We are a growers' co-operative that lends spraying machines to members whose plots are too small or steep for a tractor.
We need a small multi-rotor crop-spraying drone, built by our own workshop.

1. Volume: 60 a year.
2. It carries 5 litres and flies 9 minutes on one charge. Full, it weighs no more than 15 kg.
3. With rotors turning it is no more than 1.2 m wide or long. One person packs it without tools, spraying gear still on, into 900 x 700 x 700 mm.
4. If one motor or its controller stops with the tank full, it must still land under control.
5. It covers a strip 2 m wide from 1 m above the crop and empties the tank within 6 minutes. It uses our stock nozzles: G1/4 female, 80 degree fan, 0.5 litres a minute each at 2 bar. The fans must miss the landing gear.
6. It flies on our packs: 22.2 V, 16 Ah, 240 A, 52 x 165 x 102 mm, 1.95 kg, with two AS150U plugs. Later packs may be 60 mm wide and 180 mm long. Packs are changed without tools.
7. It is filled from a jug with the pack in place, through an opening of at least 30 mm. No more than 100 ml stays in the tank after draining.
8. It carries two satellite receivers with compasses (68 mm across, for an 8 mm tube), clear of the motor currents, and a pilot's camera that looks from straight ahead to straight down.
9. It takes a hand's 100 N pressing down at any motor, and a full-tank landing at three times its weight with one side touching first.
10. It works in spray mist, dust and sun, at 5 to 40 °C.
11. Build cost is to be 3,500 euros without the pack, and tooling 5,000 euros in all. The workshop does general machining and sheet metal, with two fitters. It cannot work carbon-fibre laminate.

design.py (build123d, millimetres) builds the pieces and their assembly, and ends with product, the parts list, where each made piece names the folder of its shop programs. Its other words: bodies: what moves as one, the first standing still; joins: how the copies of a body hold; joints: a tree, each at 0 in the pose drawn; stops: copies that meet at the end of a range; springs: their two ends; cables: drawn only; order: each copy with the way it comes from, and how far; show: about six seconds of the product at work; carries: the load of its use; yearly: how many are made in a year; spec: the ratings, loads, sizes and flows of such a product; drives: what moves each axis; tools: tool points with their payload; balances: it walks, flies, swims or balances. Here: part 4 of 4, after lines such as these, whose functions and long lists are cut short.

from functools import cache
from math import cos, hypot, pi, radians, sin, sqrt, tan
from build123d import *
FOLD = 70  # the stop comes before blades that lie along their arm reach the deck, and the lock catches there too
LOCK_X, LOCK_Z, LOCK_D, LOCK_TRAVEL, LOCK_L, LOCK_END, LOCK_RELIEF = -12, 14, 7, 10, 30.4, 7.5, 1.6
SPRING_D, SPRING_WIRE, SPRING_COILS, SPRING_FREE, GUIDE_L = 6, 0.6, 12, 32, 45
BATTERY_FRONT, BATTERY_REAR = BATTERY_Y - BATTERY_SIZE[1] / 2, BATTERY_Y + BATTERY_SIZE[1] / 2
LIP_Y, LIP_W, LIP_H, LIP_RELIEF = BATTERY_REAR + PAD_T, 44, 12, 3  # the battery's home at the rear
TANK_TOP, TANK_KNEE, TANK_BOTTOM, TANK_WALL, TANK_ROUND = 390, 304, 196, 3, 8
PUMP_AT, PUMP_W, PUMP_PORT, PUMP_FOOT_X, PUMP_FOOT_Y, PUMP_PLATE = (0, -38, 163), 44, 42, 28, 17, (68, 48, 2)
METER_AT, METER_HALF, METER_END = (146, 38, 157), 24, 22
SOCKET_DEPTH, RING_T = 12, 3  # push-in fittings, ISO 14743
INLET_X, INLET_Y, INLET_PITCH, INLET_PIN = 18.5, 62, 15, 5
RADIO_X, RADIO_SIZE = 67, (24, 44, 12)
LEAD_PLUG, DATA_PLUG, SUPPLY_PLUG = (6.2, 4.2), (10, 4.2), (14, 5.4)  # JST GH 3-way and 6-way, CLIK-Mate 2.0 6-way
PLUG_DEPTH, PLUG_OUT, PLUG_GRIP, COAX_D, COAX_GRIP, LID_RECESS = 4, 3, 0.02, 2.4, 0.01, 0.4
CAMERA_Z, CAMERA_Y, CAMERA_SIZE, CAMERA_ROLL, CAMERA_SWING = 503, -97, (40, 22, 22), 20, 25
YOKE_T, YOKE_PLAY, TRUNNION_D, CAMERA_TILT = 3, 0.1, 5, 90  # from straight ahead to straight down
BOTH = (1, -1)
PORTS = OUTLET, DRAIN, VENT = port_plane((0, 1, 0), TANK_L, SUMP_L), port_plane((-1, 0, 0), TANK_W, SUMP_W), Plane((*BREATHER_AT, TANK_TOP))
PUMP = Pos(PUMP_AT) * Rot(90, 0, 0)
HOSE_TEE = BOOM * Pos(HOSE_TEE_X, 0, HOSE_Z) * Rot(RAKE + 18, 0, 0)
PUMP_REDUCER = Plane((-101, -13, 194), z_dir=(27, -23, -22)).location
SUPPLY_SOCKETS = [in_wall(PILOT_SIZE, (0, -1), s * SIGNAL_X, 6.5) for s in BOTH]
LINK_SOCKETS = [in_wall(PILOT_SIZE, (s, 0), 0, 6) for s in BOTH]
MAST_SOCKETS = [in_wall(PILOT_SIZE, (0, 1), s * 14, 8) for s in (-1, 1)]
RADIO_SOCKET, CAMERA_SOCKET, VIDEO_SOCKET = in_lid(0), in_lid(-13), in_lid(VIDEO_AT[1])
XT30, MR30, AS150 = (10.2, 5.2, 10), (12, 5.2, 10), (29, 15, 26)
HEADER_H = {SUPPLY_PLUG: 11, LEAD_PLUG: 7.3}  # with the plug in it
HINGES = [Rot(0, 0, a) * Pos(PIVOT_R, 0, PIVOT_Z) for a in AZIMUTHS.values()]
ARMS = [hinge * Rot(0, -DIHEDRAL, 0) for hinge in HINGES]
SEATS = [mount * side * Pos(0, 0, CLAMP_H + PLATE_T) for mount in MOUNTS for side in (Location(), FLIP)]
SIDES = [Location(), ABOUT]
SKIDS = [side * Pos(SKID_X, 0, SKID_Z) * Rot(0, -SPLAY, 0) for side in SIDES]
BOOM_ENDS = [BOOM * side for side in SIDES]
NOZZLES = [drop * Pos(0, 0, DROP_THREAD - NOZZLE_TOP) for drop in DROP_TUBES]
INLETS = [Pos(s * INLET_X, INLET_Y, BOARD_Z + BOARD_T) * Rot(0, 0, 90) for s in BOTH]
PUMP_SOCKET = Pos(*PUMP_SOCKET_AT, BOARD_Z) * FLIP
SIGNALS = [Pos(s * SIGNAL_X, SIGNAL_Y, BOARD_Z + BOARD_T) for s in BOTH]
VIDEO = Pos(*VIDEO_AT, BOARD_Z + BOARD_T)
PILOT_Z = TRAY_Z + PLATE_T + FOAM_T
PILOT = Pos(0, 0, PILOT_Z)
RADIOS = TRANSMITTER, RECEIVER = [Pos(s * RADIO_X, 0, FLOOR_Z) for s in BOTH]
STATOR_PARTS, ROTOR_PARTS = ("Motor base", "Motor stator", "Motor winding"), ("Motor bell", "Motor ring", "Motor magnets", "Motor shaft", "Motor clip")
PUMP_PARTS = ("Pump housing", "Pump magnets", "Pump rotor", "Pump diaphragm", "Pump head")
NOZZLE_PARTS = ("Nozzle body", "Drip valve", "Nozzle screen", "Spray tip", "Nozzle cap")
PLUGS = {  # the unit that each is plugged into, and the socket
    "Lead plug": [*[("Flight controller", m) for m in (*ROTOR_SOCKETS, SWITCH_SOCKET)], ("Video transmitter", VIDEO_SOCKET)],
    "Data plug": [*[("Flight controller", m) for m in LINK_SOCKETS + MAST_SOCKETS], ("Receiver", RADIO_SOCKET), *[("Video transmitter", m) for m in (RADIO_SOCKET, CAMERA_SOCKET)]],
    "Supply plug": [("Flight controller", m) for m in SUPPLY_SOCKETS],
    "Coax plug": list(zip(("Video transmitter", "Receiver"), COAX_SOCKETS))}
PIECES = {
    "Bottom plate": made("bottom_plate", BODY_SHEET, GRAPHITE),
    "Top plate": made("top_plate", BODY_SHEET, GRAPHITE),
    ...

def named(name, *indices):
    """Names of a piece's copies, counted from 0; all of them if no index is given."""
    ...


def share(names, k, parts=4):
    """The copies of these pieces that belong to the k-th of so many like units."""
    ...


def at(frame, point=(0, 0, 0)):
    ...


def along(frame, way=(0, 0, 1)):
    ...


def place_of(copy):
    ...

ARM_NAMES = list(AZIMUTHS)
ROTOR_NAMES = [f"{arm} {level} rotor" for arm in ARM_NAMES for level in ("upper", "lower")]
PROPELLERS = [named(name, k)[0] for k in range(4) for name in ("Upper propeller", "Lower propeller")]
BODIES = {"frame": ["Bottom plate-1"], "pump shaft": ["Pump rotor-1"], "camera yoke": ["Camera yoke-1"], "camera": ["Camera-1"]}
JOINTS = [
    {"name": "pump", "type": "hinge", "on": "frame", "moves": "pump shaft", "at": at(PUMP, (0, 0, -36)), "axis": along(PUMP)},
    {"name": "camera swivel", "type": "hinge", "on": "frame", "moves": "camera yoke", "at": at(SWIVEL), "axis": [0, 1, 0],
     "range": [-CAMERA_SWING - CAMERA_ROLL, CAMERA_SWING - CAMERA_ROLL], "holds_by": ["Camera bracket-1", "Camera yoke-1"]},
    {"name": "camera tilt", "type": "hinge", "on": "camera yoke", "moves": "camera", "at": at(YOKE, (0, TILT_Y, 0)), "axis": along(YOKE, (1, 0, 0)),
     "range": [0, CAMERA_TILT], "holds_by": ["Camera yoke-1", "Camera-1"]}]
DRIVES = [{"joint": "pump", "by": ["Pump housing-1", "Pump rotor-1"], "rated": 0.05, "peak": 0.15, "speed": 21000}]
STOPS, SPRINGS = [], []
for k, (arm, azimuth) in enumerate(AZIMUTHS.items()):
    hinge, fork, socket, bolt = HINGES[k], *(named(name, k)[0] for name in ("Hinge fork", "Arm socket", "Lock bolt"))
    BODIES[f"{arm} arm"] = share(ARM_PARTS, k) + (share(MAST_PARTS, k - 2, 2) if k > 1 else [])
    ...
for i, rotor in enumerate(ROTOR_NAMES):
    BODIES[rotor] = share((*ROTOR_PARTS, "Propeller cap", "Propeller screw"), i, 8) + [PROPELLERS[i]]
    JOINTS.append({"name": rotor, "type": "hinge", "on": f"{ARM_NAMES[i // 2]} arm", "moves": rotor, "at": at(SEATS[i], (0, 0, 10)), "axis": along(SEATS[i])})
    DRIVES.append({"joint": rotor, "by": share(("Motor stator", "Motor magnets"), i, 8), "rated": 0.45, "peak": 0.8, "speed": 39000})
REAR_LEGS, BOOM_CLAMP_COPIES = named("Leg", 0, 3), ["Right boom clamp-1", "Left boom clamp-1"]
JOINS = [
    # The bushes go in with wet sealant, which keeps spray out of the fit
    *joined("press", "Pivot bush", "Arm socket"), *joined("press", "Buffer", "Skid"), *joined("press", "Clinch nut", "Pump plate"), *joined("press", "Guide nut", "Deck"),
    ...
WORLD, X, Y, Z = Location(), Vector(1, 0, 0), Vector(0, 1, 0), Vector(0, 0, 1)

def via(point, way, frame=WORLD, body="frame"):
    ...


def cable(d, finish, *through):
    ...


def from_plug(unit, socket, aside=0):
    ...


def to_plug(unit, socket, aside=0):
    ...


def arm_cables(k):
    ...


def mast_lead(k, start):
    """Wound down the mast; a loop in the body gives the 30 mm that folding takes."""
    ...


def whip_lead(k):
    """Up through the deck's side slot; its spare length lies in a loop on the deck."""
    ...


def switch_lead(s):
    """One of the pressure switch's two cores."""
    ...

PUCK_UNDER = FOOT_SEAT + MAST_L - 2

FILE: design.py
CABLES = [
    *[c for k in range(4) for c in arm_cables(k)],
    *[cable(5.5, colour, via((2 * AS150[2], y, AS150[1] / 2), X, inlet), via((s * 15 - y, 138, 506), -Z), via((s * 12 - y, BATTERY_REAR, 478), -Y))
      for s, inlet in zip(BOTH, INLETS) for y, colour in ((-INLET_PITCH / 2, "red"), (INLET_PITCH / 2, "black"))],
    cable(2.5, "black", *mast_lead(0, [((11, -9, PUCK_UNDER), -Z)]), via((-92, 117, 566), (1, -0.1, -0.3)), via((-64, 105, 555), (1, -0.7, -0.4)), via((-44, 82, 551), (1, -0.7, 0)),
          via((-10, 68, 551), -Y), via((-27, 44, 551), -Y), to_plug(PILOT, MAST_SOCKETS[0])),
    cable(2.5, "black", *mast_lead(1, [((17, -17, PUCK_UNDER), (0.6, -0.6, -0.5)), ((30, -30, 103), -Z), ((15, -19, 94), (-0.6, 0.7, 0))]),
          via((124, 90, 565), (0.3, -1, -0.3)), via((112, 46, 552), (-1, -0.8, -0.1)),
          via((84, 40, 552), (-1, 0.3, 0)), via((54, 52, 552), (-1, 0.5, 0)), via((26, 58, 552), (-1, -0.5, 0)), to_plug(PILOT, MAST_SOCKETS[1])),
    *[cable(3, "white", via((0, 0, HEADER_H[SUPPLY_PLUG]), Z, header), via((0, 10, 20.5), Y, header), to_plug(PILOT, socket)) for header, socket in zip(SIGNALS, SUPPLY_SOCKETS)],
    *[cable(2.5, "black", from_plug(PILOT, socket), via((s * (RADIO_X - 10), 0, PILOT_Z + 6), X * s), to_plug(radio, RADIO_SOCKET)) for s, socket, radio in zip(BOTH, LINK_SOCKETS, RADIOS)],
    *[cable(1.2, colour, via((0, y, HEADER_H[LEAD_PLUG]), Z, VIDEO), via((13, y, 19), X, VIDEO), to_plug(TRANSMITTER, VIDEO_SOCKET, y)) for y, colour in ((-0.8, "black"), (0.8, "red"))],
    cable(2.5, "black", from_plug(TRANSMITTER, CAMERA_SOCKET), via((61, -28, 551), (-0.6, -1, 0)), via((34, -72, 549), (-0.3, -1, -0.1)),
          via((29, -92, 540), (-0.3, -1, -0.4)), via((13, -102, 535), -X)),
    *[whip_lead(k) for k in (0, 1)],
    cable(10, "black", via((0, 0, 19), Z, PUMP_SOCKET), via((46, -62, 452), (0, -1, -0.2)), via((47, -114, 392), (0.1, -0.15, -1)), via((49, -114, 320), (0, 0.15, -1)),
          via((44, -82, 245), (-0.05, 0.65, -1)), via((38, -8, 166), (0, 1, -0.6))),
    cable(7, "black", via((46, 0, -38), X, PUMP), via((METER_AT[0] - 21, METER_AT[1], METER_AT[2] + 3), X)),
    *[switch_lead(s) for s in BOTH],
]


# Order of assembly

def put(what, way=Z, travel=20, frame=None):
    """Each copy comes from way, in its own axes or those of frame; copies that come the same way share a step."""
    steps = {}
    for copy in named(what) if isinstance(what, str) else what:
        steps.setdefault(tuple(v + 0.0 for v in along(frame or place_of(copy), way)), []).append(copy)
    return [{"put": batch, "from": list(way_), "travel": travel} for way_, batch in steps.items()]


def first(*batch):
    return {"put": list(batch)}


def group(name, steps, way, travel, frame=WORLD):
    return [{"group": name, "steps": steps}, {"put": ["@" + name], "from": along(frame, way), "travel": travel}]


def screwed(name, *unit):
    """A collar's screws, then their nuts."""
    return [step for kind in (" screw", " nut") for step in put(share([name + kind], *unit) if unit else name + kind)]


def laid_in(*batch):
    """Straps are threaded; hoses are bent to their way and pushed home at both ends."""
    return [{"put": [copy], "in_place": "threaded"} for copy in batch]


def motor_steps(i):
    motor = share((*STATOR_PARTS, "Motor bearing", *ROTOR_PARTS), i, 8)
    return group(f"motor {i + 1}", [first(*named("Motor plate", i)), *put(motor, Z, 10, SEATS[i]), *put(share(["Motor screw"], i, 8))], Z, 20, SEATS[i])


def arm_steps(k):
    frame, halves = ARMS[k], share(["Clamp half"], k)
    return group(f"{ARM_NAMES[k]} arm", [
        first(*named("Arm tube", k)),
        *group(f"sled {k + 1}", [first(*named("Controller sled", k)), *put(share(["Speed controller", "Phase socket"], k))], X, 130, frame), *put(share(["Sled screw"], k)),
        *put(halves, Y), *put(share(["Mount dowel"], k)), *motor_steps(2 * k + 1), *put(share(["Side plate"], k), Z, 35, frame), *motor_steps(2 * k),
        *put(share(["Mount bolt"], k), Z, 45), *put(share(["Mount nut"], k)), *put(share(["Phase plug"], k), X, 35),
        *group(f"socket {k + 1}", [first(*named("Arm socket", k)), *put(share(["Pivot bush"], k)), *put(share(["Socket grommet"], k), Z, 42)], -X, 35, frame),
        *put(share(["Dog screw"], k)), *put(share(["Socket screw"], k)), *put(share(["Lead roller"], k), -X, 35, frame)], X, 35, HINGES[k])


def gear_steps(k):
    tees, buffers = share(["Skid tee"], k, 2), share(["Buffer"], k, 2)
    bolts, nuts = share(["Tee bolt"], k, 2), share(["Tee nut"], k, 2)
    return group(f"landing gear {k + 1}", [
        first(*named("Skid", k)), *put(tees[:1], Y, 125), *put(tees[1:], -Y, 125), *put(buffers, Z, 35), *put(share(["Leg"], k, 2)), *put(bolts, Z, 32), *put(nuts),
        *put([BOOM_CLAMP_COPIES[k]], Z, 320, SKIDS[k]), *put(named("Antenna clamp", k), Z, 190, SKIDS[k]), *put(share(["Deck clamp"], k, 2), Z, 140, SKIDS[k]),
        *put(share(["Boom leg pin", "Deck clamp pin"], k, 2), Z, 26), *screwed("Boom leg", k, 2), *screwed("Antenna clamp", k, 2), *screwed("Deck clamp", k, 2)], X, 120, SIDES[k])


PUMP_COPIES = [copy for name in (*PUMP_PARTS, "Pump valve", "Pump bolt") for copy in named(name)]
LARGE_RINGS, SMALL_RINGS = named("Large release ring"), named("Small release ring")
ORDER = [
    first("Tank-1"), *put("Filler neck"), *put("Tank boss"), *put("Tank insert"), *put("Port boss"), *put("Breather"), *put("Outlet fitting"), *put("Drain elbow"), *put(LARGE_RINGS[:2]), *put("Drain plug"),
    *put("Strainer", Z, 40), *put("Cap gasket"), *put("Tank cap"),
    *group("pump plate", [first("Pump plate-1"), *put("Clinch nut")], -Z, 20), *put(named("Tank screw", 4, 5)), *put(PUMP_COPIES, -Z, 20, WORLD), *put("Pump screw"),
    *group("deck", [first("Deck-1"), *put("Guide nut"), *put("Battery guide"), *put("Guide screw"), *put("Guide pad", Z, 75, WORLD), *put("Battery stop"), *put("Stop screw"),
                    *put("End pad", Z, 5), *put("Battery pad")], Z, 20),
    *put(named("Tank screw", 0, 1, 2, 3)),
    *gear_steps(0), *gear_steps(1), *put("Deck bolt", Z, 140),
    *[{"put": share(["Deck nut"], k, 2), "path": [[0, 0, -8], [s * 120, 0, 0]]} for k, s in enumerate(BOTH)],
    *put("Whip antenna", X, 24), *put("Antenna nut", Z, 12), *put("Leg socket", Z, 32), *put("Leg socket pin", Z, 26),
    *group("body", [
        first("Bottom plate-1"), *put("Hinge fork"), *put("Cheek screw", Z, 8), *put("Fork grommet", -Z, 16), *put(share(["Fork screw"], 0, 2)),
        *put("Lock bolt", Z, 40), *put("Lock knob", Z, 9), *put("Lock spring", Z, 20, WORLD), *put("Spring guide", Z, GUIDE_L),
        *put("Spacer"), *put(share(["Spacer screw"], 0, 2)), *put("Board spacer"),
        *group("board", [first("Distribution board-1"), *put("Controller fuse"), *put("Controller socket"), *put("Battery socket"), *put("Pump socket"), *put("Signal plug"), *put("Video plug")], Z, 45),
        *put("Board screw"), *put("Board post"), *put("Pump plug", Z, 8),
        *put("Tray"), *put("Tray screw"), *put("Damping pad"), *put("Flight controller"), *put("Receiver", Z, 40), *put("Video transmitter", Z, 40)], Z, 40),
    *put("Leg socket bolt", Z, 45), *put("Leg screw"),
    *put("Boom tube", Z, 440), *screwed("Boom clamp"), *put("Boom coupler", X, 25), *put("Outrigger", Z, 25), *screwed("Coupler"),
    *put("Nozzle clamp", X, 28), *screwed("Outrigger"), *put("Drop tube", -Z, 40), *put("Tube seal"), *put("Nozzle elbow"),
    *[step for k in (0, 1) for step in put(share(NOZZLE_PARTS, k, 2), -Z)], *screwed("Drop tube"),
    *laid_in("Meter hose-1"),
    *group("meter", [first("Flow meter-1"), *put("Meter fitting"), *put(LARGE_RINGS[2:4])], Y, 16), *laid_in("Tank hose-1", "Pump hose-1"),
    *group("reducer", [first("Pump reducer-1"), *put([LARGE_RINGS[4], SMALL_RINGS[0]])], -Z, 16, PUMP_REDUCER), *laid_in("Riser hose-1"),
    *group("tee", [first("Hose tee-1"), *put(SMALL_RINGS[1:4])], Y, 16, HOSE_TEE), *laid_in("Right boom hose-1", "Left boom hose-1"),
    *[step for k in (0, 1) for step in group(f"boom reducer {k + 1}", [first(*named("Boom reducer", k)), *put([SMALL_RINGS[4 + k]])], X, 16, BOOM_ENDS[k])],
    *laid_in(*named("Nozzle hose")),
    *[step for k in range(4) for step in arm_steps(k)], *put("Pivot pin", Z, 32), *put("Pivot washer"), *put("Pivot screw"),
    *put("Mast foot"), *put("Foot screw"), *put("Mast"), *put("Satellite antenna"), *put("Mast pin", Z, 12),
    *put("Controller plug", X, 7), *[step for name in PLUGS for step in put(name, Z, PLUG_DEPTH + 1)],
    *group("top plate", [
        first("Camera plate-1"), *put(["Camera bracket-1", "Camera yoke-1", "Camera-1"], -Z, 20, WORLD), *put("Camera screw"), *put("Camera damper"), *put("Top plate")], Z, 80),
    *put(share(["Spacer screw"], 1, 2)), *put(share(["Fork screw"], 1, 2)),
    {"put": ["Battery-1"], "path": [[0, 0, LIP_H + 4], [0, 250, 0]]}, *laid_in(*named("Battery strap")), *put("Battery plug", X, 18),
    *put(PROPELLERS, Z, 10), *put("Propeller cap", Z, 5), *put("Propeller screw", Z, 13),
]


def spin(turns, pump=0):
    """Each joint's axis points out of its motor, so the same angle turns the upper and lower rotors against each other."""
    return {**{rotor: -360 * turns for rotor in ROTOR_NAMES}, "pump": 360 * pump}


def locks(travel):
    return {f"{arm} lock": travel for arm in ARM_NAMES}


THRUST = 37  # newtons a rotor at peak torque; less 15% in pairs, eight lift twice the full machine
FOLDS = [joint for joint in JOINTS if joint["name"].endswith("fold")]
PUMP_INLET = at(PUMP, (PUMP_PORT - SOCKET_DEPTH - 2, 0, 0))
product = {
    "name": "Coaxial eight-rotor spraying drone, 5 litres",
    "yearly": 60,
    "pieces": PIECES,
    "bodies": BODIES,
    "joins": JOINS,
    "joints": JOINTS,
    "stops": STOPS,
    "springs": SPRINGS,
    "drives": DRIVES,
    "tools": [{"on": "Tank-1", "at": [0, 0, TANK_KNEE], "payload_kg": 5}],
    "balances": True,
    "cables": CABLES,
    "order": ORDER,
    "carries": [{"on": ["Tank-1"], "newtons": 50}],
    "show": [
        {"move": {name: value for joint in FOLDS for name, value in joint["after"].items()}, "seconds": 0.5},
        {"move": {joint["name"]: FOLD for joint in FOLDS}, "seconds": 0.9},
        {"move": locks(0), "seconds": 0.25},
        {"move": locks(LOCK_TRAVEL), "seconds": 0.25},
        {"move": {joint["name"]: 0 for joint in FOLDS}, "seconds": 0.9},
        {"move": {**locks(0), "camera swivel": -CAMERA_ROLL}, "seconds": 0.3},
        {"move": {**spin(1), "camera tilt": CAMERA_TILT / 2}, "seconds": 0.9},
        {"move": spin(6, 5), "seconds": 2.5, "steady": True},
    ],
    "spec": {
        "grams": 8100,
        "volts": 22.2, "watts": 1800, "run_hours": 0.15,
        "loads": [{"on": "Motor plate-1", "newtons": 2 * THRUST, "way": [0, 0, 1]}, {"on": "Motor plate-1", "newtons": 100, "way": [0, 0, -1]}],  # a pair at full thrust; a hand on a locked arm
        "flows": [{"of": "water", "bar": 0.05, "in": at(OUTLET.location), "out": PUMP_INLET, "bore": 7},
                  *[{"of": "water", "bar": 3, "in": PUMP_INLET, "out": at(nozzle, (0, 0, -45)), "bore": 1} for nozzle in NOZZLES]],
    },
}
